Hand-over after the visit to a maker of robotic pool cleaners. They need a drive gearmotor, one for each wheel, 200,000 a year. Most cleaners they take back have leaked at the drive, so tightness matters most to them.

**Duty.** 0.7 N m at about 65 rpm, with peaks of 1.7 N m, equally in both directions. Supply is 30 V DC and input 9.3 W at rated load. Their board has two wires to the drive and reverses the polarity. It never passes more than 0.7 A, and switches off if the current stays above 0.4 A. Cycles last two hours, in a closed box with air at 30 °C.

**Mounting.** The unit sits in the cleaner's dry box and drives through one 24.5 mm hole in a flat moulded wall, 2.2 to 3 mm thick. Beyond it is chlorinated or salt water, 3 m deep. It is to be fixed from the wet side, where a 40 mm circle round the hole is free.

**Output.** Their drive pinion has an 8 mm bore with a flat (7 mm across) and is 7 mm long. It pushes sideways with 70 N. The shaft may reach 25 mm from the wall's inner face.

**Room inside.** 25 mm above the hole's centre, 38 mm below it and 90 mm deep, the lead apart. A cradle with cheeks 42 mm apart steadies the unit. Each cheek has a groove parallel to the shaft, 4 mm wide and 2 mm deep, 27.8 mm below the hole's centre.

**Other points.** At most 300 g. The lead plugs on a two-way header, 3.96 mm pitch, with 1.14 mm square posts. The cleaner must pass CISPR 14-1 for radio interference.

**Our side.** A motor and gearmotor works with presses, moulding, turning, milling, gear cutting, grinding, winding and assembly lines, and the usual outside suppliers for castings, forgings, powder parts, springs, rubber, electronics, heat treatment and plating.

# The design

**What the current allows**

The board's limits shape this drive more than the torque does. Rated load must run well below 0.4 A, and the 1.7 N m peak must come out of 0.7 A. The output is 0.7 N m × 6.8 rad/s = 4.8 W from 9.3 W, so motor and gears together may lose about half.

Two wires with reversed polarity suit a brush motor. A brushless one would need its own electronics in the box. A small motor of this power runs near 4,100 rpm, so the ratio is about 63.

A worm would do that in one step, but at about 45% efficiency. With a motor of 0.055 N m/A it would draw 0.7 / (63 × 0.45 × 0.055) = 0.45 A, plus 0.04 A idle current, and the board would switch off. I take spur gears. Two stages would need 8:1 each, and an 88-tooth last wheel at module 0.7 is 62 mm across, against cheeks 42 mm apart. So there are three: 12:49, 11:47 and 11:40, together 63.4, with an assumed efficiency of 73%.

**Folding the train behind one hole**

The output axis must lie on the hole. I put the motor 4 mm to one side of it and 8.8 mm below, and fold the two intermediate gears underneath. The motor then stays inside the gearbox's outline, which is 41 mm wide, arched at 20.5 mm radius and flat 34 mm below the output. The last wheel is limited by the screw bosses, whose faces start 15 mm from the axis. Forty teeth give a tip radius of 14.4 mm; 42 would give 15.1 mm and hit them.

One hole leaves no place for flange screws. The front shell therefore ends in an M24 × 1.5 nose that passes through the wall, and a nut clamps it from the wet side. An O-ring, 24 × 2 mm, lies in a 1.5 mm deep groove under the wall and is squeezed by 25%. The nut's flange is 36 mm across. A wedge on each side of the rear shell enters the cradle's grooves.

The shells are moulded in PBT with 30% glass. It takes up little water, so the gear centres hold. Zinc would be stiffer, but the walls and floors alone are about 16 cm³: 110 g in zinc against 25 g in PBT, and the unit would pass 300 g. Both shells part at the seam. Two slides form the nose's thread, and the nut's thread comes off an unscrewing core. Crush ribs in the moulded bores centre the motor, the bearing and the output bush.

**The wet shaft**

The 70 N acts 46.5 mm from the gearbox's rear face. The ball bearing's middle is at 26 mm and the inner bush's at 6.2 mm. The bearing takes 70 × 40.3 / 19.8 = 142 N from the pinion. The last mesh at peak pushes with 1.7 / 0.014 / cos 20° = 129 N and adds up to 82 N. That makes about 225 N on a 6800 bearing rated near 1.7 kN. The bush sees up to 120 N, or 7.5 N/mm² on its 4 × 4 mm, at 14 mm/s; sintered bronze bears about 10 at such a crawl. The shaft is weakest where its 4 mm journal meets the shoulder: 120 N × 2.8 mm gives 55 N/mm². Even trebled by the sharp corner, that is 165, against about 240 N/mm² that 316 stands in endless reversed bending.

A two-lip seal, 8 × 16 × 7 mm, runs on the shaft with grease between its lips. Water pressure pushes it against a web in the nose. A soft track would wear sooner and let water in, but the stainless grades that harden right through rust in pool water. I choose 316, ground and then surface-hardened by low-temperature carburising, which keeps it from rusting. The output wheel's ribs couldn't bite into the hard skin, which is a few hundredths of a millimetre deep. The wheel's seat is therefore left 0.1 mm too thick all round, and gets its size, flat and circlip groove after the hardening, in soft steel. Seal and track are still the parts that wear.

**Gears, from quick to strong**

The first wheel turns fast under little load, so it is acetal against a hobbed brass pinion, which keeps it quiet. Acetal fails as a choice for the last stage: 121 N on teeth 6.8 mm wide at module 0.7 bends them with about 60 N/mm², close to its strength, at every reversal. There both gears are hardened sintered steel, pressed to shape at this volume. The second wheel and third pinion are one pressing.

The second pinion has only 0.8 mm between bore and tooth root, too thin to press from powder. It is hobbed from 16MnCr5 and case-hardened, and the acetal wheel is moulded on it. Both clusters run on hardened 3 mm pins held in both shells.

**A motor that stays under 0.4 A**

Five coils of 180 turns give 0.055 N m/A and 11.6 ohms. At 0.31 A, less 0.04 A idle current, the rotor delivers 15 mN m, and 15 mN m × 63.4 × 0.73 = 0.69 N m. Speed follows from 30 V less 3.6 V in the copper and nearly 3 V at the brushes: about 4,100 rpm, or 65 rpm at the output.

The magnets are two ferrite arcs. This torque constant with 1,800 conductors means 0.19 mWb per pole, half of it each way round the housing. In a 1.2 mm can over 35.6 mm of length that would be 2.2 T, past saturation. A can of 2.2 mm would carry it, but its tabs would be hard to bend. I keep the can at 1.2 mm, deep drawn, and wrap a 1 mm steel ring round it, which brings the flux density to 1.2 T.

The armature is 46 stamped sheets pressed on a knurled stainless shaft, which runs in two oiled bronze bushes. Glue, four lanced stops and a spring clip hold the magnets. The moulded rear cap carries two folded brass brush boxes and the terminals. A ring varistor on the commutator and a 10 nF capacitor from each terminal to the can deal with interference. From the terminals a twisted red and black pair, tied once, runs to a latching two-way plug.

**Closing it, and opening it again**

The motor is built first and screwed to the rear shell from inside with two M2.5 screws, which can't be reached once the case is closed. Bush and pins are already pressed in. Next come cluster A, cluster B, shims and grease. The front half is made up with shaft, bearing, wheel, circlips and seal. As it comes down its two dowels enter first, before any pin, tooth or journal, so nothing has to be found blind. Four screws close the case; O-ring, nut and lead follow.

In the cleaner the nut is tightened to 4 N m and locked with glue. The drive is exchanged whole, and that means breaking the glue.

**Check against the note**

- Rated 0.7 N m, 65 rpm, 9.3 W: missed. It is 0.69 N m at 65 rpm and 30 V × 0.31 A by calculation, so just short, with no margin and with the efficiency of 73% assumed. Each coil must get more than 180 turns. With 185 it is 0.69 × 185 / 180 = 0.71 N m at about 63 rpm, but only cold: ferrite weakens by about 0.2% per kelvin, so 57 K warmer, at the 77 °C estimated below, 0.63 N m is left. With 180 turns it is 0.61 N m at that heat, so 0.7 N m would take 180 × 0.7 / 0.61 = 207 turns, and these would leave only about 55 rpm on a cold motor. More turns alone won't do: the gears' real efficiency has to be measured, and turns, wire and losses have to be settled together on a warm motor.
- Peak 1.7 N m at 0.7 A: missed. It is 1.68 N m by calculation, just short too and with no margin. With 185 turns it is 1.68 × 185 / 180 = 1.73 N m cold, but about 1.5 N m at 77 °C, so this too decides the number of turns, and has to be measured warm.
- Both directions: met, in that torque and speed are the same either way, as the brushes stand on the magnets' middle line.
- 70 N side force: bearing, bush and shaft carry it by calculation. Whether the plastic crush ribs behind bearing and bush creep under it in the warm case is to be tested.
- Wall and wet side: met. The neck is 24.2 mm in the 24.5 mm hole and the flange 36 mm in the 40 mm circle. The nut's corners, 35.8 mm across, leave a socket 2.1 mm of wall in that circle, so it takes a thin-walled one. The drive pinion still clears the nut by 0.7 mm on a 3 mm wall.
- Drive pinion and shaft reach: met. The flat carries the pinion over its full 7 mm, and the shaft reaches 22.2 of the 25 mm. Nothing on the shaft keeps the pinion from sliding off. That stays open: the maker must say what holds it, or the shaft's end needs a groove or a tapped hole.
- Room inside: met, with 20.5 of 25 mm above, 34 of 38 mm below and 78 of 90 mm deep over the soldered terminals. The case is 41 mm wide between the cheeks, 42 mm apart, and 44.4 mm over the wedges in their grooves, whose floors are 46 mm apart. At the cheek a wedge is 3.3 mm wide in the 4 mm groove.
- 300 g: met. The design figure is 250 g; adding up the pieces gives about 268 g.
- Header: met. The plug is a two-way JST VH with 3.96 mm pitch, and its contacts take 1.14 mm square posts.
- Two hours in 30 °C air: to be tested. I estimate 77 °C at the can.
- 3 m of water: to be tested, with worn seals too, and in both chlorinated and salt water, for pitting of the shaft under the lips.
- CISPR 14-1: to be tested in the cleaner.
- 200,000 a year: not shown. Mould cavities and the lines' cycle times have to be worked out.

Three weak spots remain. The seal and its track set the time to the first leak, even with the track hardened. The brushes have 3 mm to wear. The maker must be asked how many hours both should last, and their wear measured against that before release. And the unit has no fuse: stalled on a bare 30 V supply it would draw about 2.4 A, or 72 W, so it depends on the board. Should the board fail, that could start a fire, so a resettable fuse must go in series with one terminal; its rating has to be worked out for the 0.7 A peaks and the motor's heat, and a test at stall must show that it trips before the winding burns.

Fuse and torque are needs missed so far: the model that follows lacks the fuse and the final winding, and I won't release it until both are in.

design.py (build123d, millimetres) builds the pieces and their assembly, and ends with product, the parts list, where each made piece names the folder of its shop programs. Its other words: bodies: what moves as one, the first standing still; joins: how the copies of a body hold; joints: a tree, each at 0 in the pose drawn; flexible: thin and springy; couples: gears, screws, belts and cables; springs: their two ends; cables: drawn only; order: each copy with the way it comes from, and how far; show: about six seconds of the product at work; set: formed after fitting; part_of: the larger machine; in_place: wound, tied or threaded where it sits; yearly: how many are made in a year; spec: the ratings, loads, sizes and flows of such a product; drives: what moves each axis. Part 1 of 2:

FILE: design.py
"""Traction gearmotor of a pool cleaner: a 30 V brush motor on a three-stage spur gearbox with a through-wall nose."""
from math import acos, asin, atan2, cos, degrees, hypot, pi, radians, sin, sqrt, tan

from build123d import *


# Gearbox pieces are drawn with z along the output axis, z = 0 on the face that carries the motor, and y toward the arch.
# Motor pieces share that z, about the motor's own axis.

# ---- Case
CASE_R = 20.5  # radius of the arch, and half the width
CASE_DROP = 34  # output axis to the flat base
CORNER_R = 2.8
SEAM = 13.6
CASE_L = 25.5
PAD_L = 27.8  # the round pad that seats on the wall of the motor box
DRAFT, FRONT_DRAFT, BORE_DRAFT = 1, 2, 0.6
EDGE_R = 0.3
WALL, FLOOR, FLOOR_R = 2, 2.2, 0.5
BOSS_R = 2.5  # screw and dowel bosses
BOLT_R = 17.5
SCREW_ANGLES, DOWEL_ANGLE = (44, 176), 117
SCREW_D, SCREW_L = 2.5, 22
SCREW_HEAD_D, SCREW_HEAD_H, SCREW_RIM_H = 4.8, 2.1, 0.8
SCREW_HOLE, SCREW_PILOT, PILOT_DEPTH = 2.7, 2.2, 9.7
DOWEL_D, DOWEL_L, DOWEL_DEPTH, DOWEL_CORE_D = 2.5, 16, 6, 1.7  # as the case closes, the dowels enter before any pin, tooth or journal
DOWEL_FIT, DOWEL_FUNNEL = 6.6, 4  # a dowel's hole in the rear shell is straight for this length, then widens to the seam at this angle
DOWEL_SLOT = 0.4  # the lower dowel's hole is this much longer toward the upper one, for unequal shrinkage
FIN_Y, FIN_R = -27.8, 0.5  # wedge that seats the case in its cradle
FIN_ROWS = ((1.2, -0.05, 1.2, 0.9), (6, 0.9, 3.3, 1.8), (SEAM, 1.7, 4.2, 2.2))  # z, rise, width of the foot and of the top
RIB_T, RIB_H = 1.2, 1.5
LEAD_IN, PIN_ROOM = 0.3, 0.8  # chamfer of a bore's mouth, and room beyond the end of a stock pin (ISO 8734, ISO 2338), which may be 0.5 too long
PIN_B_GAP = 0.2  # ahead of the second pin, which is pressed to a height gauged from the seam and has its room in the rear shell
GRIP, PIN_GRIP = 0.04, 0.025  # interference in plastic; pins and dowels are also shut in between the shells
CRUSH_RIBS, CRUSH_R, CRUSH_GRIP, CRUSH_ROOM = 8, 0.6, 0.09, 0.1  # ribs that centre and grip a round part in a moulded or sintered bore with little hoop stress
PIN_RIBS, PIN_RIB_R, BEARING_RIBS, WHEEL_RIBS = 6, 0.4, 16, 6

# ---- Nose, nut and output shaft
NOSE_D, NOSE_PITCH, NOSE_END = 24, 1.5, 41.5  # M24 x 1.5, moulded between two slides
NECK_D, THREAD_Z = 24.2, 29.5  # the plain neck inside the O-ring, and where the thread runs out
BOX_WALL, BOX_WALL_MAX = 2.2, 3  # the moulded wall of the motor box that the nut clamps
GASKET_CORD, GASKET_SEAT_D, GASKET_SEAT = 2, 29.8, 1.5  # groove for an O-ring 24 x 2, which the box's flat wall squeezes by 25%
POCKET_R, POCKET_DEPTH, POCKET_LAND, POCKET_RIB_ANGLE = 17, 1, 6.8, 340  # cores out the pad
NUT_AF, NUT_FLANGE_D, NUT_FLANGE_T = 32, 36, 1.7
NUT_HEX_L, NUT_COLLAR_D, NUT_L, NUT_TURN = 8.3, 28.6, 11.5, 56
NUT_NICK, NUT_NICK_ANGLE, NUT_NICK_AT = 0.6, 28, 120  # relief in the flange's rim
NUT_CORE_D, NUT_CORE_R = 2, 15  # core out the corners from under the flange
BEARING_BORE, BEARING_D, BEARING_W, BEARING_RACE_D, BEARING_Z = 10, 19, 5, 12.9, 23.5  # ball bearing 6800; it ends behind the thread, and passes clear over the seal's track
CLIP_ROOM_D, WEB_Z, WEB_BORE = 16.6, 30.6, 11.4  # room for the inner ring's circlip, and the web that backs the seal
SEAL_D, SEAL_W, SEAL_Z = 16, 7, 32.5  # shaft seal 8 x 16 x 7 with two lips
OUT_D, OUT_FLAT, OUT_END, NUT_ROOM = 8, 7, 50, 0.7  # takes the cleaner's drive pinion, which stops NUT_ROOM clear of the nut on the thickest wall
COLLAR_D, SEAT_END, JOURNAL_D, JOURNAL_Z, SHOULDER_Z = 12, 30.3, 4, 4.4, 9
WHEEL_CLIP, BEARING_CLIP = (7.6, 0.9, 0.8), (9.6, 1.1, 1)  # circlips DIN 471 8 x 0.8 and 10 x 1: groove's diameter and width, ring's thickness
WHEEL_CLIP_FORM, BEARING_CLIP_FORM = (3.2, 1.5, 1.8, 2.4, 1.2), (3.3, 1.8, 2.4, 3, 1.5)  # lug's height, ring's width, gap, lug's width, plier hole
OUT_BUSH_D, OUT_BUSH_L, OUT_BUSH_Z, OUT_BOSS_D = 8, 4, 4.2, 11.2
SHIM_T, END_PLAY, RUN_PLAY, BUSH_PLAY = 0.5, 0.2, 0.04, 0.03
SHIM_D, SHIM_PLAY, SHIM_ROOM = 6, 0.06, 0.2  # SHIM_ROOM: round the output shim, in the recess that holds it
BUSH_OVER = 0.02  # sintered bushes are sold this much oversize (r6), for an H7 seat; a sizing mandrel presses them in

# ---- Gear train: (module, pinion's teeth, wheel's teeth)
STAGE_1, STAGE_2, STAGE_3 = (0.4, 12, 49), (0.5, 11, 47), (0.7, 11, 40)
PRESSURE_ANGLE, SHIFT = 20, 0.4  # pinions are shifted out and wheels in
BACKLASH, WHEEL_BACKLASH = 0.03, 0.08  # off each tooth of a pinion and of a wheel
TOPPING = 0.15  # modules off the tips of the hardened pinions, which leaves lands of half a module
WARM_ROOM = 0.05  # added to the first stage's centres, for the acetal wheel's growth
TOOTH_LEAD = 0.4  # chamfer on the ends of the last stage's teeth, which slide into mesh
MOTOR_AT, PIN_B_ANGLE = (4, -8.8), 250
PINION_1_Z, PINION_1_L = 4.4, 4.4
WHEEL_1_Z, WHEEL_1_W = 4.8, 4
WHEEL_1_HUB_D, WHEEL_1_RIM_D, WHEEL_1_WEB = 9, 14.6, 1.8
PINION_2_L, PINION_2_STUB_D = 9.8, 5.6
LOCK_D, LOCK_W = 4.9, 1.5  # groove round the stubs; the wheel is moulded into it
WHEEL_2_Z, WHEEL_2_W = 9.9, 3.6  # the lugs of the output wheel's circlip pass over its teeth, clear at any end play
CLUSTER_B_L = 12.7
WHEEL_3_Z, WHEEL_3_W = 15.4, 6.8
PIN_A_Z, PIN_A_L, PIN_B_Z, PIN_B_L = 1.1, 22, 2, 24
PIN_D, PIN_BOSS_D = 3, 6.2
HUB_GRIP, RACE_GRIP = 0.02, 0.006  # interference of the motor's pinion, and of the bearing's inner ring (k5)

# ---- Motor housing
CAN_D, CAN_L, CAN_T, CAN_BEND = 30.5, 43.3, 1.2, 2.4
PILOT_D, PILOT_H, PILOT_BEND = 8.2, 3.4, 0.6  # drawn collar: the die sizes its outside, which centres the motor, and its bore is reamed for the front bush
MOUNT_PITCH, MOUNT_D, MOUNT_L, MOUNT_HEAD_D, MOUNT_HOLE = 17, 2.5, 5, 5, 2.9  # two M2.5
MOUNT_DEPTH = 2.2  # five turns of thread, in the wall and in a collar that is extruded inward after the last draw
CAP_TURN = 74  # the brushes' line, from the gearbox's x
CAN_TURN = CAP_TURN - 45  # the tabs' line
TAB_W, TAB_L, TAB_BEND, SLOT_W, SLOT_L = 2.8, 3.9, 15, 2.5, 3.2
ODD_TAB, ODD_KEY = 270, 2  # beside this tab one slot and its key are wider, so that the cap fits one way only
RING_T, RING_Z, RING_L, RING_EDGE = 1, -38.2, 35.6, 0.3
RING_GAP, RING_TURN = 0.6, 278  # the seam lies underneath
DIMPLE_Z, DIMPLE_D, DIMPLE_H = -5.2, 2.6, 0.4  # opposite the seam
MAGNET_ID, MAGNET_ARC, MAGNET_L = 21, 130, 27
CLIP_WIRE, CLIP_LEG, CLIP_PRESS = 1, 16, 0.1  # in one gap the clip pushes both magnets round against the stops in the other
STOP_ARC, STOP_L, STOP_H = 8, 2, 0.9  # the magnets' stops, lanced into the can under the flux ring
FRONT_BUSH_D, FRONT_BUSH_L, ROTOR_PLAY = 6, 6, 0.15  # pressed to a depth gauged from the can's rim, the bush sets the rotor's play at each end
REAR_BUSH_D, REAR_BUSH_L, REAR_BUSH_Z = 6, 4, -47

# ---- Rotor
BUSH_BORE, SHAFT_TIP_D, SHAFT_REAR = 3, 2.5, -48.3
KNURL_D, KNURL_BORE, KNURL_FROM, KNURL_TO = 3.1, 3.02, -41, -4  # the stack, the insulators and the commutator pass over the journals and bite on this knurl
POLES, ROTOR_D, LAM_T, LAMS = 5, 20.2, 0.5, 46
TOOTH_W, YOKE_R, SHOE_R, SLOT_MOUTH = 2.8, 3.3, 8.9, 1.8
LINK_D, LINK_H, LINK_R = 1.2, 0.25, 6  # a half-sheared peg in each tooth locks a sheet to the next as the die stacks them
INSULATOR_T, INSULATOR_HUB_D, INSULATOR_L, INSULATOR_INSET = 0.8, 5, 4.25, 0.2
LEG_R, LEG_L, LEG_PLAY = 4.1, 2, 0.03  # an insulator's legs fill the slots' bottoms, and clock it to the stack
LINER_T, LINER_BEND, LINER_MOUTH = 0.2, 0.3, 1.4  # polyester film lines each slot through the stack and both insulators
END_TURN_H, WIRE_GAP = 2.9, 0.25
COMM_D, COMM_L, COMM_HOOK_R, COMM_HOOK_L = 7, 7.5, 4.9, 1.5
COMM_KEY_W, COMM_KEY_L = 1.2, 0.8  # a lug of the commutator in a notch of the insulator's hub sets the timing
VARISTOR_D, VARISTOR_T = 10, 1
WASHER_ID, WASHER_D, WASHER_T = 2.9, 6, 0.5  # a push fit on the shaft

# ---- Brush cap
CAP_D, CAP_T = 30, 2.5
CAP_BOSS_D, CAP_BOSS_TOP_D, CAP_BOSS_H, CAP_HOLE = 11, 9.8, 2.1, 3.9
NOTCH_W, NOTCH_R = 3, 11.9
KEY_W, KEY_L = 2.1, 2.1
POST_R, POST_W, POST_L, POST_PLAY = 10.9, 5, 3.1, 0.05
WINDOW_W, WINDOW_IN, WINDOW_OUT, WINDOW_DEPTH = 6.4, 5.7, 13.3, 1.5
SLIT_ANGLE, SLIT_W, SLIT_R = -24, 1.1, 11.4
EARTH_ANGLE, EARTH_W, EARTH_R = 113, 0.8, 13.2  # slit for a capacitor's earth lead
VENTS = ((109, 12, 1.9), (62, 8.6, 2.2))  # angle, radius, diameter; each has a twin opposite
BRUSH_W, BRUSH_H, BRUSH_OUT, BRUSH_PAD, BRUSH_PLAY = 3, 3.6, 9.65, 1.3, 0.05
BRUSH_EDGE = 0.3  # chamfer on the brush's long edges, which clears the bends of its box
BOX_T, BOX_IN, BOX_OUT, BOX_END, BOX_END_W = 0.3, 4.2, 11.6, 12.25, 2.3
BOX_TAB_IN, BOX_TAB_OUT, BOX_FLAP_GAP, BOX_SLOT = 8.3, 11, 0.2, 1.1
BRAID_D, BRAID_SLOT, BRAID_R, BRUSH_WEAR = 0.6, 0.9, 8.85, 3  # the braid travels in a closed slot, whose end stops a worn brush clear of the varistor
SPRING_D, SPRING_WIRE, SPRING_COILS, SPRING_FREE = 2.8, 0.18, 7.5, 9.2  # 42 kPa on a new brush and 23 on a worn one
TERMINAL_R, TERMINAL_W, TERMINAL_T, TERMINAL_H = 10.1, 2.8, 0.5, 3.9
TERMINAL_FOOT_W, TERMINAL_FOOT_L, TERMINAL_EYE = 4.2, 3, 1.1
EAR_W, EAR_L = 0.4, 0.6  # staked out of the blade against the face of the cap
SOLDER, SOLDER_Y = (3.4, 2.2, 3.6), -5
BARE_D, BARE_L = 1.1, 1.2  # the wire's stripped and tinned end
CAPACITOR, CAPACITOR_AT, CAPACITOR_LEAD = (3.2, 2, 3), (-4.1, 7.4), 0.4

# ---- Lead
WIRE_D, TIE_T, TIE_W, TIE_BUNDLE, TIE_HEAD = 1.9, 0.8, 2.5, 4.2, (3.4, 3.8, 2.6)
PLUG_PITCH, PLUG_W, PLUG_L, PLUG_H = 3.96, 7.86, 13, 5.2  # JST VH, two ways
PLUG_SKIRT_H, PLUG_SKIRT_L, PLUG_LATCH_H, PLUG_LATCH_W, PLUG_WAY, PLUG_STEP = 7, 6.1, 8.5, 3.2, 3.4, 0.15
CONTACT, CONTACT_X, CONTACT_T, LANCE = (9, 2.6, 2.6), -0.8, 0.3, (3, 1.2, 0.5)
PLUG_AT, PLUG_LEAN = (-77, -11, 8.5), (-3, 15, -72)
LEAD_LINE = ((-58.5, 4, 20.5), (-63.5, 4.5, 21), (-72.5, 6, 19.8), (-81.5, 9, 16.7), (-80.8, 12.5, 8), (-81.5, 7, 6))
LEAD_R, LEAD_PHASE, LEAD_TWIST, LEAD_STEPS = 1.4, -60, 1150, 25
LEAD_BOW = ((6.5, 5, -49.5), (6.5, -4.5, -49.5))  # where each wire arches over the cap's boss


def polar(r, angle, about=(0, 0)):
    return about[0] + r * cos(radians(angle)), about[1] + r * sin(radians(angle))


def heading(a, b):
    return degrees(atan2(b[1] - a[1], b[0] - a[0]))


def apart(a, b):
    return hypot(b[0] - a[0], b[1] - a[1])


def centres(stage):
    return stage[0] * (stage[1] + stage[2]) / 2


def ratio(stage):
    return stage[2] / stage[1]


def meshed(stage, pinion_at, wheel_at, wheel_turn):
    """The turn of a pinion that stands in mesh with its wheel."""
    line = heading(wheel_at, pinion_at)
    return (line + 180 + (line - wheel_turn) * ratio(stage) + 180 / stage[1]) % (360 / stage[1])


# ---- Places that follow from the sizes
SLOPE, FRONT_SLOPE, BORE_SLOPE = (tan(radians(angle)) for angle in (DRAFT, FRONT_DRAFT, BORE_DRAFT))
OUT_AT = (0, 0)
PIN_B_AT = polar(centres(STAGE_3), PIN_B_ANGLE)
SPAN = apart(PIN_B_AT, MOTOR_AT)
SPREAD = degrees(acos((centres(STAGE_2) ** 2 + SPAN**2 - (centres(STAGE_1) + WARM_ROOM) ** 2) / (2 * centres(STAGE_2) * SPAN)))
PIN_A_AT = polar(centres(STAGE_2), heading(PIN_B_AT, MOTOR_AT) - SPREAD, PIN_B_AT)
TURN_B = meshed(STAGE_3, PIN_B_AT, OUT_AT, 0)
TURN_A = meshed(STAGE_2, PIN_A_AT, PIN_B_AT, TURN_B)
TURN_MOTOR = meshed(STAGE_1, MOTOR_AT, PIN_A_AT, TURN_A)
LOW_Y = CORNER_R - CASE_DROP
SCREWS_AT = [*(polar(BOLT_R, a) for a in SCREW_ANGLES), (CORNER_R - CASE_R, LOW_Y), (CASE_R - CORNER_R, LOW_Y)]
DOWELS_AT = [polar(BOLT_R, DOWEL_ANGLE), (0, LOW_Y)]
MOUNTS_AT = [polar(MOUNT_PITCH / 2, a, MOTOR_AT) for a in (0, 180)]
FRONT_FLOOR = CASE_L - FLOOR
DOWEL_Z = SEAM + DOWEL_DEPTH - DOWEL_L
NUT_Z = PAD_L + BOX_WALL
OUT_FLAT_Z = PAD_L + BOX_WALL_MAX + NUT_L + NUT_ROOM
SHAFT_D = BUSH_BORE - BUSH_PLAY
CAN_R, CAN_IN = CAN_D / 2, CAN_D / 2 - CAN_T
TAB_Z = SLOT_L - CAN_L
CAP_FACE = -CAN_L - CAP_T
WINDOW_FLOOR = CAP_FACE + WINDOW_DEPTH
BRUSH_Z = BRUSH_PAD - CAN_L
BOX_HALF, BOX_ROOF = BRUSH_W / 2 + BRUSH_PLAY, BRUSH_Z + BRUSH_H + BRUSH_PLAY
BOX_END_Z = WINDOW_FLOOR - BOX_T
SPRING_Z = BRUSH_Z + BRUSH_H / 2
BRAID_IN, BRAID_OUT = BRAID_R - BRUSH_WEAR - BRAID_D / 2, BRAID_R + 2 * BRAID_D  # the slot's ends
COMM_Z = REAR_BUSH_Z + REAR_BUSH_L + ROTOR_PLAY + WASHER_T
STACK_Z, STACK_L = COMM_Z + COMM_L + INSULATOR_L, LAMS * LAM_T
STACK_MID = STACK_Z + STACK_L / 2
LINER_L = STACK_L + 2 * INSULATOR_T
FRONT_WASHER_Z = STACK_Z + STACK_L + INSULATOR_L
CLIP_AT = polar(CAN_IN - CLIP_WIRE / 2, MAGNET_ARC / 2 + degrees(asin((CLIP_WIRE / 2 - CLIP_PRESS) / (CAN_IN - CLIP_WIRE / 2))))
SHIMS_AT = [(PIN_B_AT, WHEEL_2_Z - END_PLAY - SHIM_T), (PIN_B_AT, WHEEL_2_Z + CLUSTER_B_L + END_PLAY / 2), (PIN_A_AT, WHEEL_1_Z + PINION_2_L + END_PLAY / 2)]
BEARING_END = BEARING_Z + BEARING_W
GROOVES = ((WHEEL_3_Z - WHEEL_CLIP[1], *WHEEL_CLIP[:2]), (BEARING_END, *BEARING_CLIP[:2]))  # z, diameter, width
UP = (Align.CENTER, Align.CENTER, Align.MIN)
DOWN = (Align.CENTER, Align.CENTER, Align.MAX)
OUTWARD = (Align.MIN, Align.CENTER, Align.MIN)


# ---- Sketches that several pieces use
def section(*corners, plane=Plane.XZ):
    """A closed outline through (r, z) corners; a third number rounds that corner."""
    with BuildSketch() as flat:
        Polygon(*[c[:2] for c in corners], align=None)
        for r, z, radius in (c for c in corners if len(c) == 3):
            fillet(flat.vertices().sort_by_distance((r, z, 0))[0], radius)
    return plane * flat.sketch


def gear_outline(module, teeth, shift, backlash, topping=0):
    """Involute teeth, the first on +x."""
    alpha = radians(PRESSURE_ANGLE)
    pitch = module * teeth / 2
    base, tip, root = pitch * cos(alpha), pitch + module * (1 + shift - topping), pitch + module * (shift - 1.25)
    foot = root + module / 4
    start = max(base, foot)

    def half(r):
        roll = acos(min(base / r, 1))
        return degrees((module * (pi / 2 + 2 * shift * tan(alpha)) - backlash) / (2 * pitch) + tan(alpha) - alpha - tan(roll) + roll)

    radii = [start + (tip - start) * (k / 4) ** 1.5 for k in range(5)]
    with BuildSketch() as gear:
        with BuildLine():
            for k in range(teeth):
                mid, step = 360 * k / teeth, 360 / teeth
                for side in (-1, 1):
                    Spline(*[polar(r, mid + side * half(r)) for r in radii])
                    if start > foot:
                        Line(polar(foot, mid + side * half(start)), polar(start, mid + side * half(start)))
                ThreePointArc(polar(tip, mid - half(tip)), polar(tip, mid), polar(tip, mid + half(tip)))
                ThreePointArc(polar(foot, mid + half(start)), polar(root, mid + step / 2), polar(foot, mid + step - half(start)))
        make_face()
    return gear.sketch


def wheel_outline(stage):
    return gear_outline(stage[0], stage[2], -SHIFT, WHEEL_BACKLASH)


def tip_r(module, teeth, shift, topping=0):
    return module * (teeth / 2 + 1 + shift - topping)


def case_outline(inset=0):
    with BuildSketch() as outline:
        Circle(CASE_R - inset)
        Rectangle(2 * (CASE_R - inset), CASE_DROP - inset, align=(Align.CENTER, Align.MAX))
        fillet(outline.vertices().group_by(Axis.Y)[0], CORNER_R - inset)
    return outline.sketch


def gear_room(floor):
    """The inside of either shell from the seam to its floor, round the screw and dowel bosses."""
    bosses = SCREWS_AT + DOWELS_AT
    with BuildSketch() as outline:
        add(case_outline(WALL))
        with Locations(*bosses):
            Circle(BOSS_R, mode=Mode.SUBTRACT)
        walls = case_outline(WALL).face().outer_wire()
        fillet([v for v in outline.vertices() if walls.distance_to(v) < 1e-4 and any(abs(apart((v.X, v.Y), at) - BOSS_R) < 1e-4 for at in bosses)], 1)
    with BuildPart() as room:
        extrude(Plane.XY.offset(SEAM) * outline.sketch, abs(floor - SEAM), dir=(0, 0, floor - SEAM), taper=DRAFT)
        fillet(room.edges().filter_by_position(Axis.Z, floor - 0.01, floor + 0.01), FLOOR_R)
    return room.part


def mouth(d, z, way, size=LEAD_IN):
    """The lead-in of a bore that opens at z toward way (+1 or -1)."""
    with BuildPart() as cone:
        with Locations(Plane(origin=(0, 0, z), z_dir=(0, 0, -way))):
            Cone(d / 2 + size, d / 2 - 0.1, size + 0.1, align=UP)
    return cone.part


def ribbed_seat(d, z, length, grip=CRUSH_GRIP, ribs=CRUSH_RIBS, rib_r=CRUSH_R, lead_in=LEAD_IN):
    """A bore with crush ribs and a lead-in. From its floor at z it opens upward, or downward if length is negative."""
    with BuildPart() as seat:
        with BuildSketch(Plane.XY.offset(z)):
            Circle((d + CRUSH_ROOM) / 2)
            with PolarLocations((d - grip) / 2 + rib_r, ribs):
                Circle(rib_r, mode=Mode.SUBTRACT)
        extrude(amount=length)
        add(mouth(d, z + length, 1 if length > 0 else -1, lead_in))
    return seat.part


def armature_outline(inset=0):
    """The five teeth with their shoes; an insulator stays inside the rim by inset."""
    with BuildSketch() as star:
        Circle(ROTOR_D / 2 - inset)
        Circle(SHOE_R, mode=Mode.SUBTRACT)
        with PolarLocations(ROTOR_D / 2, POLES, 180 / POLES):
            Rectangle(ROTOR_D / 4, SLOT_MOUTH, mode=Mode.SUBTRACT)
        Circle(YOKE_R)
        with PolarLocations(0, POLES):
            Rectangle(SHOE_R + 0.2, TOOTH_W, align=(Align.MIN, Align.CENTER))
        fillet([v for v in star.vertices() if hypot(v.X, v.Y) < SHOE_R + 0.01 and min(abs(v.X * sin(2 * pi * k / POLES) - v.Y * cos(2 * pi * k / POLES)) for k in range(POLES)) > TOOTH_W / 2 - 0.01], 0.4)
    return star.sketch


def flank_y(x, gap=0):
    """Half the width of a slot that lies along +x, at x, less a gap to the teeth."""
    return x * tan(pi / POLES) - (TOOTH_W / 2 + gap) / cos(pi / POLES)


# ---- Case
def to_wall(at, angle):
    """The length of a rib from a boss to the middle of a side wall, the base or the arch."""
    return {0: CASE_R - at[0], 180: CASE_R + at[0], 270: CASE_DROP + at[1]}.get(angle, CASE_R) - WALL / 2


def make_rear_shell():
    boss_a, boss_b, boss_out = WHEEL_1_Z - END_PLAY, WHEEL_2_Z - END_PLAY - SHIM_T, OUT_BUSH_Z + OUT_BUSH_L + SHIM_T
    with BuildPart() as shell:
        extrude(Plane.XY.offset(SEAM) * case_outline(), SEAM, dir=(0, 0, -1), taper=DRAFT)
        fillet(shell.edges().group_by(Axis.Z)[0], EDGE_R)
        for side in (-1, 1):
            rows = []
            for z, rise, foot, top in FIN_ROWS:
                x = side * (CASE_R - SLOPE * (SEAM - z))
                corners = [(-0.4, -foot), (rise, -top, FIN_R * top / FIN_ROWS[-1][3]), (rise, top, FIN_R * top / FIN_ROWS[-1][3]), (-0.4, foot)]
                rows.append(section(*[(x + side * out, FIN_Y + width / 2, *radius) for out, width, *radius in corners], plane=Plane.XY.offset(z)))
            loft(rows)
        add(gear_room(FLOOR), mode=Mode.SUBTRACT)
        for at, d, top, ribs in ((PIN_A_AT, PIN_BOSS_D, boss_a, (0, 270)), (PIN_B_AT, PIN_BOSS_D, boss_b, (180, 270)), (OUT_AT, OUT_BOSS_D, boss_out, (0, 90, 150))):
            with Locations((*at, FLOOR)):
                Cone(d / 2 + SLOPE * (top - FLOOR), d / 2, top - FLOOR, align=UP)
            for angle in ribs:  # low ribs tie each boss to the wall
                with Locations(Location((*at, FLOOR), angle)):
                    Box(to_wall(at, angle), RIB_T, RIB_H, align=OUTWARD)
        for at, z, top in ((PIN_A_AT, PIN_A_Z, boss_a), (PIN_B_AT, PIN_B_Z - PIN_ROOM, boss_b)):
            with Locations((*at, z)):
                Cylinder((PIN_D - PIN_GRIP) / 2, top, align=UP, mode=Mode.SUBTRACT)
            add(Pos(at) * mouth(PIN_D - PIN_GRIP, top, 1), mode=Mode.SUBTRACT)
        add(ribbed_seat(OUT_BUSH_D + BUSH_OVER, OUT_BUSH_Z, OUT_BUSH_L, lead_in=(SHIM_ROOM - BUSH_OVER) / 2), mode=Mode.SUBTRACT)
        with Locations((0, 0, boss_out)):  # holds the shim in line with the bush
            Cylinder((OUT_BUSH_D + SHIM_ROOM) / 2, SHIM_T, align=DOWN, mode=Mode.SUBTRACT)
        with Locations((0, 0, OUT_BUSH_Z)):
            Cylinder(JOURNAL_D / 2 + 0.8, OUT_BUSH_Z - FLOOR, align=DOWN, mode=Mode.SUBTRACT)  # grease pocket
        add(Pos(MOTOR_AT) * ribbed_seat(PILOT_D, FLOOR, -FLOOR, lead_in=PILOT_BEND), mode=Mode.SUBTRACT)  # centres the motor without play
        with Locations((*MOTOR_AT, FLOOR)):
            Cone((PILOT_D + CRUSH_ROOM) / 2 + 0.05, (PILOT_D + CRUSH_ROOM) / 2 + 0.05 + SLOPE * boss_out, boss_out, align=UP, mode=Mode.SUBTRACT)
        with Locations(*MOUNTS_AT):
            Cylinder(MOUNT_HOLE / 2, FLOOR, align=UP, mode=Mode.SUBTRACT)
        with Locations(*SCREWS_AT):
            Cone(SCREW_HOLE / 2, SCREW_HOLE / 2 + BORE_SLOPE * SEAM, SEAM, align=UP, mode=Mode.SUBTRACT)
        for at, stretch in zip(DOWELS_AT, (0, DOWEL_SLOT)):
            add(Location(at, heading(*DOWELS_AT)) * dowel_hole(stretch), mode=Mode.SUBTRACT)
    return shell.part


def dowel_hole(stretch):
    """A dowel's hole in the rear shell, drawn out along x by stretch, and the vent behind it."""
    d, floor = DOWEL_D + RUN_PLAY, DOWEL_Z - PIN_ROOM
    with BuildSketch() as outline:
        SlotCenterToCenter(stretch, d) if stretch else Circle(d / 2)
    with BuildPart() as hole:
        extrude(Plane.XY.offset(floor) * outline.sketch, DOWEL_FIT)
        extrude(Plane.XY.offset(floor + DOWEL_FIT) * outline.sketch, SEAM - floor - DOWEL_FIT, taper=-DOWEL_FUNNEL)
        Cone(DOWEL_D / 2, DOWEL_CORE_D / 2, floor, align=UP)
    return hole.part


def nose_bore():
    """The circlip's room, the web and the seal's seat."""
    room, web, seat = CLIP_ROOM_D / 2, WEB_BORE / 2, (SEAL_D - GRIP) / 2
    return section((0, BEARING_END), (room, BEARING_END), (room - 0.05, WEB_Z, FLOOR_R), (web, WEB_Z), (web + 0.05, SEAL_Z), (seat, SEAL_Z), (seat, SEAL_Z + SEAL_W), (seat + 0.6, NOSE_END), (0, NOSE_END))


def make_front_shell():
    pad_r = CASE_R - FRONT_SLOPE * (CASE_L - SEAM)
    boss_a = WHEEL_1_Z + PINION_2_L + END_PLAY + SHIM_T
    seat_z = PAD_L - GASKET_SEAT
    with BuildPart() as shell:
        extrude(Plane.XY.offset(SEAM) * case_outline(), CASE_L - SEAM, dir=(0, 0, 1), taper=FRONT_DRAFT)
        revolve(section((0, CASE_L), (pad_r, CASE_L), (pad_r - FRONT_SLOPE * (PAD_L - CASE_L), PAD_L, EDGE_R), (GASKET_SEAT_D / 2, PAD_L), (GASKET_SEAT_D / 2 - 0.1, seat_z, EDGE_R),
                        (NECK_D / 2, seat_z, FLOOR_R), (NOSE_D / 2, THREAD_Z), (NOSE_D / 2, NOSE_END - 1), (NOSE_D / 2 - 1, NOSE_END), (0, NOSE_END)), Axis.Z)
        add(gear_room(FRONT_FLOOR), mode=Mode.SUBTRACT)
        with BuildSketch(Plane.XY.offset(FRONT_FLOOR)):  # pockets between ribs keep the pad's wall even
            Circle(POCKET_R)
            Circle(NOSE_D / 2, mode=Mode.SUBTRACT)
            for angle in (*SCREW_ANGLES, DOWEL_ANGLE, PIN_B_ANGLE, POCKET_RIB_ANGLE):
                with Locations(Rot(0, 0, angle)):
                    Rectangle(CASE_R, RIB_T if angle == POCKET_RIB_ANGLE else POCKET_LAND, align=(Align.MIN, Align.CENTER), mode=Mode.SUBTRACT)
        extrude(amount=POCKET_DEPTH, mode=Mode.SUBTRACT)
        with Locations((*PIN_A_AT, boss_a)):
            Cone(PIN_BOSS_D / 2, PIN_BOSS_D / 2 + SLOPE * (FRONT_FLOOR - boss_a), FRONT_FLOOR - boss_a, align=UP)
        for angle in (0, 270):  # ribs that steady the tall boss
            with BuildSketch(Plane.XY.offset(FRONT_FLOOR)):
                with Locations(Location(PIN_A_AT, angle)):
                    Rectangle(to_wall(PIN_A_AT, angle), RIB_T + 0.1, align=(Align.MIN, Align.CENTER))
            extrude(amount=-4 * RIB_H, taper=DRAFT)
        for at, face, end in ((PIN_A_AT, boss_a, PIN_A_Z + PIN_A_L + PIN_ROOM), (PIN_B_AT, FRONT_FLOOR, PIN_B_Z + PIN_B_L + PIN_B_GAP)):  # ribs yield to a pin that stands off its place
            add(Pos(at) * ribbed_seat(PIN_D, end, face - end, PIN_GRIP, PIN_RIBS, PIN_RIB_R), mode=Mode.SUBTRACT)
        add(ribbed_seat(BEARING_D, BEARING_END, FRONT_FLOOR - BEARING_END, ribs=BEARING_RIBS), mode=Mode.SUBTRACT)
        revolve(nose_bore(), Axis.Z, mode=Mode.SUBTRACT)
        with Locations(*[(*at, SEAM) for at in SCREWS_AT]):
            Cone(SCREW_PILOT / 2, SCREW_PILOT / 2 - BORE_SLOPE * PILOT_DEPTH, PILOT_DEPTH, align=UP, mode=Mode.SUBTRACT)
        with Locations(*[(*at, SEAM) for at in DOWELS_AT]):
            Cylinder((DOWEL_D - PIN_GRIP) / 2, DOWEL_DEPTH, align=UP, mode=Mode.SUBTRACT)
            Cone(DOWEL_CORE_D / 2 + BORE_SLOPE * PILOT_DEPTH, DOWEL_CORE_D / 2, PILOT_DEPTH, align=UP, mode=Mode.SUBTRACT)
        for places, d in ((SCREWS_AT, SCREW_PILOT), (DOWELS_AT, DOWEL_D - PIN_GRIP)):
            for at in places:
                add(Pos(at) * mouth(d, SEAM, -1), mode=Mode.SUBTRACT)
    return shell.part


def make_nut():
    flange, collar, bore, sink = NUT_FLANGE_D / 2, NUT_COLLAR_D / 2, NOSE_D / 2, 0.6
    entry = bore + BORE_SLOPE * (NUT_L - 2 * sink)  # the thread's core tapers, so that it comes free in its first turn
    with BuildPart() as nut:
        with BuildSketch(Plane.XY.offset(NUT_FLANGE_T)):
            RegularPolygon(NUT_AF / 2, 6, major_radius=False)
            Circle(flange - 0.1, mode=Mode.INTERSECT)
        extrude(amount=NUT_HEX_L - NUT_FLANGE_T, taper=DRAFT / 2)
        Cylinder(flange, NUT_FLANGE_T, align=UP)
        revolve(section((0, NUT_HEX_L), (collar + 0.06, NUT_HEX_L), (collar, NUT_L, 0.5), (0, NUT_L)), Axis.Z)
        revolve(section((0, 0), (entry + sink, 0), (entry, sink), (bore, NUT_L - sink), (bore + sink, NUT_L), (0, NUT_L)), Axis.Z, mode=Mode.SUBTRACT)
        relief = section((flange - NUT_NICK - 0.1, 0), (flange + 1, 0), (flange + 1, NUT_FLANGE_T), (flange - NUT_NICK, NUT_FLANGE_T))
        revolve(Rot(0, 0, NUT_NICK_AT - NUT_NICK_ANGLE / 2) * relief, Axis.Z, NUT_NICK_ANGLE, mode=Mode.SUBTRACT)
        with PolarLocations(NUT_CORE_R, 6):
            Cone(NUT_CORE_D / 2, NUT_CORE_D / 2 - SLOPE * NUT_HEX_L, NUT_HEX_L - WALL, align=UP, mode=Mode.SUBTRACT)
    return nut.part


# ---- Gears
def make_motor_pinion():
    tip, bore = tip_r(*STAGE_1[:2], SHIFT), (SHAFT_TIP_D - HUB_GRIP) / 2
    with BuildPart() as gear:
        extrude(gear_outline(*STAGE_1[:2], SHIFT, BACKLASH), PINION_1_L, dir=(0, 0, 1))
        revolve(section((bore, 0.2), (bore + 0.2, 0), (tip - 0.2, 0), (tip + 0.1, 0.3), (tip + 0.1, PINION_1_L - 0.3), (tip - 0.2, PINION_1_L), (bore, PINION_1_L)), Axis.Z, mode=Mode.INTERSECT)
    return gear.part


def make_second_pinion():
    """Turned down at one end; the stubs of its teeth and a groove round them key the wheel that is moulded on."""
    tip, bore, stub, lock = tip_r(*STAGE_2[:2], SHIFT, TOPPING), (PIN_D + RUN_PLAY) / 2, PINION_2_STUB_D / 2, LOCK_D / 2
    z0, z1 = (WHEEL_1_W - LOCK_W) / 2, (WHEEL_1_W + LOCK_W) / 2
    with BuildPart() as gear:
        extrude(gear_outline(*STAGE_2[:2], SHIFT, BACKLASH, TOPPING), PINION_2_L, dir=(0, 0, 1))
        revolve(section((bore, 0.2), (bore + 0.2, 0), (stub, 0), (stub, z0), (lock, z0), (lock, z1), (stub, z1), (stub, WHEEL_1_W),
                        (tip + 0.1, WHEEL_1_W), (tip + 0.1, PINION_2_L - 0.3), (tip - 0.2, PINION_2_L), (bore, PINION_2_L)), Axis.Z, mode=Mode.INTERSECT)
    return gear.part


def recess(hub_d, rim_d, face, depth):
    """A ring-shaped hollow with sloping sides, sunk from face by depth."""
    lean = abs(depth) * tan(radians(10))
    return section((hub_d / 2, face), (rim_d / 2, face), (rim_d / 2 - lean, face + depth, 0.3), (hub_d / 2 + lean, face + depth, 0.3))


def make_first_wheel():
    depth = (WHEEL_1_W - WHEEL_1_WEB) / 2
    with BuildPart() as wheel:
        extrude(wheel_outline(STAGE_1), WHEEL_1_W, dir=(0, 0, 1))
        revolve(recess(WHEEL_1_HUB_D, WHEEL_1_RIM_D, 0, depth), Axis.Z, mode=Mode.SUBTRACT)
        revolve(recess(WHEEL_1_HUB_D, WHEEL_1_RIM_D, WHEEL_1_W, -depth), Axis.Z, mode=Mode.SUBTRACT)
        Cylinder((PIN_D + LOCK_D) / 4, WHEEL_1_W, align=UP, mode=Mode.SUBTRACT)
        add(make_second_pinion(), mode=Mode.SUBTRACT)
    return wheel.part


def tooth_lead(tip, face, way):
    """The chamfer on the teeth's ends at a face that looks toward way; it ends in a land, so that the punch has no feather edge."""
    low = face - way * TOOTH_LEAD
    return section((tip - 0.15 - TOOTH_LEAD, face), (tip - 0.15, low), (tip + 1, low), (tip + 1, face))


def make_compound_gear(bore=PIN_D + RUN_PLAY):
    """The second wheel and the third pinion, pressed as one."""
    with BuildPart() as gear:
        extrude(gear_outline(*STAGE_3[:2], SHIFT, BACKLASH, TOPPING), CLUSTER_B_L, dir=(0, 0, 1))
        revolve(tooth_lead(tip_r(*STAGE_3[:2], SHIFT, TOPPING), CLUSTER_B_L, 1), Axis.Z, mode=Mode.SUBTRACT)
        extrude(wheel_outline(STAGE_2), WHEEL_2_W, dir=(0, 0, 1))
        Cylinder(bore / 2, CLUSTER_B_L, align=UP, mode=Mode.SUBTRACT)
        Cone(PIN_D / 2 + 0.15 + LEAD_IN, PIN_D / 2 + 0.15, LEAD_IN, align=UP, mode=Mode.SUBTRACT)
    return gear.part


def d_bore():
    """Hard ribs bite into the shaft and take the play out; the flat carries the torque, and the collar and a circlip locate the wheel."""
    with BuildSketch() as bore:
        Circle((OUT_D + CRUSH_ROOM) / 2)
        with PolarLocations((OUT_D - CRUSH_GRIP) / 2 + CRUSH_R, WHEEL_RIBS):
            Circle(CRUSH_R, mode=Mode.SUBTRACT)
        with Locations((OUT_FLAT - OUT_D / 2, 0)):
            Rectangle(OUT_D, OUT_D, align=(Align.MIN, Align.CENTER), mode=Mode.SUBTRACT)
    return bore.sketch


def make_output_wheel():
    with BuildPart() as wheel:
        extrude(wheel_outline(STAGE_3), WHEEL_3_W, dir=(0, 0, 1))
        revolve(tooth_lead(tip_r(STAGE_3[0], STAGE_3[2], -SHIFT), 0, -1), Axis.Z, mode=Mode.SUBTRACT)
        extrude(d_bore(), WHEEL_3_W, dir=(0, 0, 1), mode=Mode.SUBTRACT)
        with Locations((0, 0, WHEEL_3_W)):  # the lead-in ends in a land, so that the punch has no feather edge
            Cone(OUT_D / 2 + 0.2, OUT_D / 2 + 0.2 + LEAD_IN, LEAD_IN, align=DOWN, mode=Mode.SUBTRACT)
    return wheel.part


def make_output_shaft():
    r, journal, collar, collar_z = OUT_D / 2, (JOURNAL_D - BUSH_PLAY) / 2, COLLAR_D / 2, WHEEL_3_Z + WHEEL_3_W
    seat = (BEARING_BORE + RACE_GRIP) / 2
    with BuildPart() as shaft:
        revolve(section((0, JOURNAL_Z), (journal - LEAD_IN, JOURNAL_Z), (journal, JOURNAL_Z + LEAD_IN), (journal, SHOULDER_Z), (r - LEAD_IN, SHOULDER_Z), (r, SHOULDER_Z + LEAD_IN), (r, collar_z), (collar, collar_z),
                        (collar, BEARING_Z), (seat, BEARING_Z), (seat, SEAT_END), (r, SEAT_END + seat - r), (r, OUT_END - 1.5), (r - 0.7, OUT_END), (0, OUT_END)), Axis.Z)
        for z, d, width in GROOVES:
            revolve(section((d / 2, z), (collar, z), (collar, z + width), (d / 2, z + width)), Axis.Z, mode=Mode.SUBTRACT)
        for z0, z1 in ((SHOULDER_Z, collar_z), (OUT_FLAT_Z, OUT_END)):
            with Locations((OUT_FLAT - r, 0, z0)):
                Box(r, 2 * OUT_D, z1 - z0, align=OUTWARD, mode=Mode.SUBTRACT)
    return shaft.part


# ---- Motor housing
def tab_section(bend, inner=CAN_IN, outer=CAN_R):
    """One of the can's four tabs, leaning in by bend from the bottom of its slots."""
    dr, dz = TAB_L * sin(radians(bend)), TAB_L * cos(radians(bend))
    return section((inner, TAB_Z), (inner - dr, TAB_Z - dz), (outer - dr, TAB_Z - dz), (outer, TAB_Z))


def on_wall(angle, z):
    """A plane on the outside of the can that looks inward."""
    return Plane(origin=(*polar(CAN_R, angle), z), z_dir=(*polar(-1, angle), 0))


def magnet_stops():
    """Angle, root and tip of each stop: one beside each magnet in the gap that has no clip, and one against each magnet's front end."""
    middle, beside, end = CAP_TURN - CAN_TURN, (MAGNET_ARC + STOP_ARC) / 2, STACK_MID + MAGNET_L / 2
    sides = [(angle, STACK_MID - STOP_L, STACK_MID) for angle in (middle - beside, middle + 180 + beside)]
    return sides + [(angle, end + STOP_L, end) for angle in (middle, middle + 180)]


def make_can(formed=True):
    bore, collar = FRONT_BUSH_D / 2, PILOT_D / 2
    with BuildPart() as tab:
        revolve(Rot(0, 0, -20) * tab_section(TAB_BEND if formed else 0), Axis.Z, 40)
        Box(2 * CAN_D, TAB_W, 4 * CAN_L, mode=Mode.INTERSECT)
    with BuildPart() as can:
        revolve(section((bore, PILOT_H), (bore, -CAN_T, PILOT_BEND + CAN_T), (CAN_IN, -CAN_T, CAN_BEND), (CAN_IN, -CAN_L), (CAN_R, -CAN_L), (CAN_R, 0, CAN_BEND + CAN_T), (collar, 0, PILOT_BEND), (collar, PILOT_H)), Axis.Z)
        with Locations((0, 0, TAB_Z)):
            with PolarLocations(CAN_R, 4):
                Box(CAN_R / 2, TAB_W + 2 * SLOT_W, SLOT_L, align=DOWN, mode=Mode.SUBTRACT)
            with PolarLocations(CAN_R, 1, ODD_TAB):
                with Locations((0, TAB_W / 2 + SLOT_W, 0)):
                    Box(CAN_R / 2, 2 * ODD_KEY, SLOT_L, align=DOWN, mode=Mode.SUBTRACT)
        with PolarLocations(0, 4):
            add(tab.part)
        if formed:
            for angle, root, tip in magnet_stops():
                for r, mode in ((CAN_IN, Mode.ADD), (CAN_R, Mode.SUBTRACT)):
                    revolve(Rot(0, 0, angle - STOP_ARC / 2) * section((r, root), (r - STOP_H, tip), (r, tip)), Axis.Z, STOP_ARC, mode=mode)
        with PolarLocations(MOUNT_PITCH / 2, 2, -CAN_TURN):  # tapped M2.5
            Cylinder((MOUNT_D + CAN_T) / 2, MOUNT_DEPTH, align=DOWN)
            Cylinder(MOUNT_D / 2, MOUNT_DEPTH, align=DOWN, mode=Mode.SUBTRACT)
        with Locations(on_wall(RING_TURN - 180 - CAN_TURN, DIMPLE_Z)):
            Cylinder(DIMPLE_D / 2 + 0.1, 4 * CAN_T, mode=Mode.SUBTRACT)  # takes the flux ring's dimple
    return can.part


def make_flux_ring(staked=True):
    ball = ((DIMPLE_D / 2) ** 2 + DIMPLE_H**2) / (2 * DIMPLE_H)
    with BuildPart() as bump:
        with Locations((-CAN_R + DIMPLE_H - ball, 0, DIMPLE_Z)):
            Sphere(ball)
        Cylinder(CAN_R + RING_T / 2, 4 * RING_L, mode=Mode.INTERSECT)
    with BuildPart() as ring:
        revolve(Rot(0, 0, degrees(RING_GAP / 2 / CAN_R)) * section((CAN_R, RING_Z), (CAN_R + RING_T, RING_Z, RING_EDGE), (CAN_R + RING_T, RING_Z + RING_L, RING_EDGE), (CAN_R, RING_Z + RING_L)), Axis.Z, 360 - degrees(RING_GAP / CAN_R))
        if staked:
            add(bump.part)
            with Locations((-CAN_R - RING_T + DIMPLE_H - ball, 0, DIMPLE_Z)):
                Sphere(ball, mode=Mode.SUBTRACT)
    return ring.part


def make_magnet():
    with BuildPart() as magnet:
        revolve(Rot(0, 0, -MAGNET_ARC / 2) * section((MAGNET_ID / 2, -MAGNET_L / 2), (CAN_IN, -MAGNET_L / 2), (CAN_IN, MAGNET_L / 2), (MAGNET_ID / 2, MAGNET_L / 2)), Axis.Z, MAGNET_ARC)
    return magnet.part


def make_magnet_clip():
    half = CLIP_AT[0]
    with BuildPart() as clip:
        with BuildLine():
            Line((half, CLIP_LEG), (half, 0))
            ThreePointArc((half, 0), (0, -half), (-half, 0))
            Line((-half, 0), (-half, CLIP_LEG))
        with BuildSketch(Plane(origin=(half, CLIP_LEG, 0), z_dir=(0, -1, 0))):
            Circle(CLIP_WIRE / 2)
        sweep()
    return clip.part


# ---- Rotor
def make_rotor_shaft():
    r, crest, tip, end = SHAFT_D / 2, KNURL_D / 2, SHAFT_TIP_D / 2, PINION_1_Z + PINION_1_L
    with BuildPart() as shaft:
        revolve(section((0, SHAFT_REAR), (r - 0.2, SHAFT_REAR), (r, SHAFT_REAR + 0.2), (r, KNURL_FROM), (crest, KNURL_FROM), (crest, KNURL_TO), (r, KNURL_TO),
                        (r, PINION_1_Z - 0.7), (tip, PINION_1_Z), (tip, end - LEAD_IN), (tip - 0.15, end), (0, end)), Axis.Z)
    return shaft.part


def make_lamination():
    with BuildPart() as sheet:
        extrude(armature_outline(), LAM_T, dir=(0, 0, 1))
        Cylinder(KNURL_BORE / 2, 3 * LAM_T, mode=Mode.SUBTRACT)
        with PolarLocations(LINK_R, POLES):
            Cylinder(LINK_D / 2, LAM_T + LINK_H, align=UP)
            Cylinder(LINK_D / 2, LINK_H, align=UP, mode=Mode.SUBTRACT)
    return sheet.part


def make_insulator():
    hub, foot = INSULATOR_HUB_D / 2, YOKE_R + 0.05
    with BuildPart() as insulator:
        extrude(armature_outline(INSULATOR_INSET), INSULATOR_T, dir=(0, 0, 1))
        with BuildSketch():
            RegularPolygon(LEG_R, POLES, major_radius=False)
        extrude(amount=INSULATOR_T)
        with BuildSketch():
            with PolarLocations(0, POLES, 180 / POLES):
                Polygon((foot, LEG_PLAY - flank_y(foot, 0.1)), (LEG_R, -flank_y(LEG_R, LEG_PLAY)), (LEG_R, flank_y(LEG_R, LEG_PLAY)), (foot, flank_y(foot, 0.1) - LEG_PLAY), align=None)
        extrude(amount=-LEG_L)
        Cone(hub + SLOPE * INSULATOR_L, hub, INSULATOR_L, align=UP)
        Cylinder((KNURL_D - PIN_GRIP) / 2, INSULATOR_L, align=UP, mode=Mode.SUBTRACT)
        add(mouth(KNURL_D - PIN_GRIP, 0, -1), mode=Mode.SUBTRACT)
        with PolarLocations(LINK_R, POLES):  # room for the last sheet's pegs
            Cylinder(LINK_D / 2 + 0.1, LINK_H, align=UP, mode=Mode.SUBTRACT)
        with Locations((0, 0, INSULATOR_L - COMM_KEY_L)):
            Box(INSULATOR_HUB_D, COMM_KEY_W, COMM_KEY_L, align=OUTWARD, mode=Mode.SUBTRACT)
    return insulator.part


def liner_corners():
    """The liner's outside in a slot that lies along +x: from the floor up one tooth, and under the shoe to the mouth."""
    heel = polar(SHOE_R, 180 / POLES - degrees(asin(TOOTH_W / 2 / SHOE_R)))
    return [(LEG_R, flank_y(LEG_R)), heel, polar(SHOE_R, degrees(asin(LINER_MOUTH / 2 / SHOE_R)))]


def make_slot_liner():
    half = liner_corners()
    with BuildPart() as liner:
        with BuildSketch():
            with BuildLine():
                outside = FilletPolyline(*[(x, -y) for x, y in half[::-1]], *half, radius=LINER_BEND + LINER_T)
                offset(outside, LINER_T, side=Side.RIGHT)
            make_face()
        extrude(amount=LINER_L / 2, both=True)
    return liner.part

def make_winding():
    """One wire in five lap coils, each up one slot, across two teeth and down again; the turns are drawn as one solid"""
    end, reach = STACK_L / 2 + INSULATOR_T, SHOE_R - 2 * WIRE_GAP
    with BuildPart() as coil:  # the end turns of one coil
        for side in (-1, 1):
            with BuildSketch(Plane.XZ):
                with Locations((YOKE_R + 0.7, side * (end + END_TURN_H / 2))):
                    RectangleRounded(2.6, END_TURN_H, 1)
            extrude(amount=reach, both=True)
        Cylinder(reach, 2 * STACK_L, mode=Mode.INTERSECT)
    with BuildPart() as winding:
        with BuildSketch():
            Circle(reach - 0.1)
            RegularPolygon(LEG_R + WIRE_GAP + 0.1, POLES, major_radius=False, mode=Mode.SUBTRACT)
            with PolarLocations(0, POLES):
                Rectangle(SHOE_R, TOOTH_W + 2 * WIRE_GAP, align=(Align.MIN, Align.CENTER), mode=Mode.SUBTRACT)
        extrude(amount=end + END_TURN_H / 2, both=True)
        with PolarLocations(0, POLES, 180 / POLES):
            add(coil.part)
    return winding.part


def make_commutator():
    coils = STACK_Z - INSULATOR_T - END_TURN_H - COMM_Z
    with BuildPart() as commutator:
        Cylinder(COMM_D / 2, COMM_L, align=UP)
        with PolarLocations(COMM_D / 2, POLES):  # slits between the bars
            Box(1.2, 0.3, COMM_L, align=UP, mode=Mode.SUBTRACT)
        with Locations((0, 0, COMM_L - COMM_HOOK_L)):
            with PolarLocations(COMM_D / 2 - 0.3, POLES, 180 / POLES):  # hooks, to which the coils are fused
                Box(COMM_HOOK_R - COMM_D / 2 + 0.3, 1.2, COMM_HOOK_L + coils - COMM_L, align=OUTWARD)
        with Locations((0, 0, COMM_L)):
            Box(INSULATOR_HUB_D / 2 - 0.1, COMM_KEY_W - RUN_PLAY, COMM_KEY_L - 0.1, align=OUTWARD)
        Cylinder(KNURL_BORE / 2, COMM_L + COMM_KEY_L, align=UP, mode=Mode.SUBTRACT)
    return commutator.part


# ---- Brush gear
def cap_windows():
    """The two pockets in which the brush boxes' tabs are folded over."""
    with BuildPart() as windows:
        with BuildSketch(Plane.XY.offset(CAP_FACE)):
            with PolarLocations(WINDOW_IN, 2):
                Rectangle(CAP_D / 2, WINDOW_W, align=(Align.MIN, Align.CENTER))
            Circle(WINDOW_OUT + 0.2, mode=Mode.INTERSECT)
        extrude(amount=WINDOW_DEPTH)
    return windows.part


def cap_notches():
    """The four notches, with the ramps on which the can's tabs are bent down."""
    lean = tan(radians(TAB_BEND))
    with BuildPart() as notch:
        revolve(Rot(0, 0, -20) * section((NOTCH_R, CAP_FACE), (CAN_R + 1, CAP_FACE), (CAN_R + 1, TAB_Z), (CAN_IN, TAB_Z), (CAN_IN - SLOT_L * lean, -CAN_L), (NOTCH_R, -CAN_L)), Axis.Z, 40)
        Box(2 * CAN_D, NOTCH_W, 4 * CAN_L, mode=Mode.INTERSECT)
    with BuildPart() as notches:
        with PolarLocations(0, 4, 45):
            add(notch.part)
    return notches.part


def make_brush_cap():
    spigot, top = CAN_IN - POST_PLAY, CAP_FACE - CAP_BOSS_H
    with BuildPart() as post:  # centres the cap in the can; its two keys enter the can's slots
        with Locations((POST_R, 0, -CAN_L)):
            Box(CAN_R, POST_W, POST_L, align=OUTWARD)
        Cylinder(spigot, 4 * CAN_L, mode=Mode.INTERSECT)
        with Locations((spigot - 1.4, 0, -CAN_L)):
            Box(CAN_R, NOTCH_W + 2 * KEY_W, KEY_L, align=OUTWARD)
        Cylinder(CAP_D / 2, 4 * CAN_L, mode=Mode.INTERSECT)
    with BuildPart() as odd_key:
        with Locations((spigot - 1.4, NOTCH_W / 2 + KEY_W, -CAN_L)):
            Box(CAN_R, 2 * ODD_KEY, KEY_L, align=OUTWARD)
        Cylinder(CAP_D / 2, 4 * CAN_L, mode=Mode.INTERSECT)
    with BuildPart() as cap:
        revolve(section((0, -CAN_L), (CAP_D / 2, -CAN_L), (CAP_D / 2 - SLOPE * CAP_T, CAP_FACE, 0.2), (CAP_BOSS_D / 2, CAP_FACE), (CAP_BOSS_TOP_D / 2, top, 0.5), (0, top)), Axis.Z)
        with PolarLocations(0, 4, 45):
            add(post.part)
        with PolarLocations(0, 1, ODD_TAB + CAN_TURN - CAP_TURN):
            add(odd_key.part)
        with Locations((0, 0, -CAN_L)):
            with PolarLocations(BOX_IN, 2):  # pads on which the brushes slide
                Box(WINDOW_OUT + 0.2 - BOX_IN, WINDOW_W + 0.8, BRUSH_PAD, align=OUTWARD)
        add(cap_notches(), mode=Mode.SUBTRACT)
        add(cap_windows(), mode=Mode.SUBTRACT)
        with BuildSketch(Plane.XY.offset(WINDOW_FLOOR)):  # slots for the brush boxes' tabs and end walls
            with PolarLocations(0, 2):
                with Locations(*[((BOX_TAB_IN + BOX_TAB_OUT) / 2, side * (BOX_HALF + BOX_SLOT / 2)) for side in (-1, 1)]):
                    Rectangle(BOX_TAB_OUT - BOX_TAB_IN + 0.2, BOX_SLOT)
                with Locations((BOX_END + BOX_T - BOX_SLOT / 2 + 0.2, 0)):
                    Rectangle(BOX_SLOT, BOX_END_W + 0.2)
        extrude(amount=BRUSH_Z - WINDOW_FLOOR, mode=Mode.SUBTRACT)
        chamfer([e for e in cap.edges().filter_by(Axis.X) if abs(e.center().Z - WINDOW_FLOOR) < 1e-4 and abs(abs(e.center().Y) - BOX_HALF) < 1e-4], 0.2)
        with BuildSketch(Plane.XY.offset(CAP_FACE)):
            for angle, width, r in ((SLIT_ANGLE, SLIT_W, SLIT_R), (EARTH_ANGLE, EARTH_W, EARTH_R)):
                with PolarLocations(r + 3, 2, angle):
                    SlotOverall(6, width)
            for angle, r, d in VENTS:
                with PolarLocations(r, 2, angle):
                    Circle(d / 2)
            with PolarLocations(TERMINAL_R, 2, 90):
                Rectangle(TERMINAL_T, TERMINAL_W - GRIP)
        extrude(amount=CAP_T, mode=Mode.SUBTRACT)
        add(ribbed_seat(REAR_BUSH_D + BUSH_OVER, REAR_BUSH_Z, -CAN_L - REAR_BUSH_Z), mode=Mode.SUBTRACT)
        with Locations((0, 0, REAR_BUSH_Z)):
            Cylinder(CAP_HOLE / 2, CAP_BOSS_H, align=DOWN, mode=Mode.SUBTRACT)
    return cap.part


def make_brush_box(folded=True):
    """A channel over the brush, an end wall behind its spring, and two tabs that are folded over behind the cap."""
    inner, outer, roof, top = BOX_HALF, BOX_HALF + BOX_T, BOX_ROOF, BOX_ROOF + BOX_T
    flap = inner - BOX_T - BOX_FLAP_GAP / 2
    with BuildPart() as box:
        extrude(section((-outer, BRUSH_Z), (-inner, BRUSH_Z), (-inner, roof, BOX_T), (inner, roof, BOX_T), (inner, BRUSH_Z), (outer, BRUSH_Z),
                        (outer, top, 2 * BOX_T), (-outer, top, 2 * BOX_T), plane=Plane.YZ.offset(BOX_IN)), BOX_OUT - BOX_IN, dir=(1, 0, 0))
        extrude(section((BOX_OUT, roof), (BOX_END, roof, BOX_T), (BOX_END, BOX_END_Z), (BOX_END + BOX_T, BOX_END_Z), (BOX_END + BOX_T, top, 2 * BOX_T), (BOX_OUT, top)), BOX_END_W / 2, both=True)
        for s in (-1, 1):
            if folded:
                tab = [(s * inner, BRUSH_Z), (s * inner, WINDOW_FLOOR, BOX_T), (s * BOX_FLAP_GAP / 2, WINDOW_FLOOR), (s * BOX_FLAP_GAP / 2, BOX_END_Z), (s * outer, BOX_END_Z, 2 * BOX_T), (s * outer, BRUSH_Z)]
            else:
                tip = WINDOW_FLOOR + BOX_T - pi / 2 * 1.5 * BOX_T - flap
                tab = [(s * inner, BRUSH_Z), (s * inner, tip), (s * outer, tip), (s * outer, BRUSH_Z)]
            extrude(section(*tab, plane=Plane.YZ.offset(BOX_TAB_IN)), BOX_TAB_OUT - BOX_TAB_IN, dir=(1, 0, 0))
        with BuildSketch(Plane.XY.offset(roof)):
            with Locations(((BRAID_IN + BRAID_OUT) / 2, 0)):
                SlotOverall(BRAID_OUT - BRAID_IN, BRAID_SLOT)
        extrude(amount=BOX_T, mode=Mode.SUBTRACT)
    return box.part


def make_brush():
    with BuildPart() as brush:
        with Locations((0, 0, BRUSH_Z)):
            Box(BRUSH_OUT, BRUSH_W, BRUSH_H, align=OUTWARD)
            chamfer(brush.edges().filter_by(Axis.X), BRUSH_EDGE)
            Cylinder(COMM_D / 2, BRUSH_H, align=UP, mode=Mode.SUBTRACT)
    return brush.part


def make_brush_spring():
    return ring(SPRING_D - 2 * SPRING_WIRE, SPRING_D, BOX_END - BRUSH_OUT)


def terminal_outline():
    """Blade along -y, foot along +y; the foot's shoulders stop on the cap."""
    blade, foot, tip = TERMINAL_W / 2, TERMINAL_FOOT_W / 2, -CAP_T - TERMINAL_H
    return [(-blade, tip, 0.8), (blade, tip, 0.8), (blade, 0), (foot, 0), (foot, TERMINAL_FOOT_L, 0.8), (-foot, TERMINAL_FOOT_L, 0.8), (-foot, 0), (-blade, 0)]


TERMINAL_EYES = ((0, 1.5 - CAP_T - TERMINAL_H), (0, TERMINAL_FOOT_L / 2))


def make_terminal(staked=True):
    with BuildPart() as terminal:
        extrude(section(*terminal_outline(), plane=Plane.XY), TERMINAL_T, dir=(0, 0, 1))
        if staked:
            for s in (-1, 1):
                edge = s * TERMINAL_W / 2
                extrude(section((edge, -CAP_T), (edge + s * EAR_W, -CAP_T), (edge, -CAP_T - EAR_L), plane=Plane.XY), TERMINAL_T, dir=(0, 0, 1))
        with Locations(*TERMINAL_EYES):
            Cylinder(TERMINAL_EYE / 2, TERMINAL_T, align=UP, mode=Mode.SUBTRACT)
    return terminal.part


def make_solder():
    with BuildPart() as blob:
        with Locations((0, SOLDER_Y, TERMINAL_T / 2)):
            Box(SOLDER[0], SOLDER[2], SOLDER[1])
        fillet(blob.edges(), 1)
        with Locations((SOLDER[0] / 2, SOLDER_Y, TERMINAL_T / 2)):
            Cylinder(BARE_D / 2, 2 * BARE_L, rotation=(0, 90, 0))
        extrude(section(*terminal_outline(), plane=Plane.XY), TERMINAL_T, dir=(0, 0, 1), mode=Mode.SUBTRACT)
    return blob.part


def make_capacitor():
    with BuildPart() as capacitor:
        Box(*CAPACITOR, align=UP)
        fillet(capacitor.edges(), 0.6)
    return capacitor.part


# ---- Standard parts
def ring(bore, outside, length, edge=0):
    with BuildPart() as part:
        Cylinder(outside / 2, length, align=UP)
        if bore:
            Cylinder(bore / 2, length, align=UP, mode=Mode.SUBTRACT)
        if edge:
            chamfer(part.edges().filter_by(GeomType.CIRCLE), edge)
    return part.part
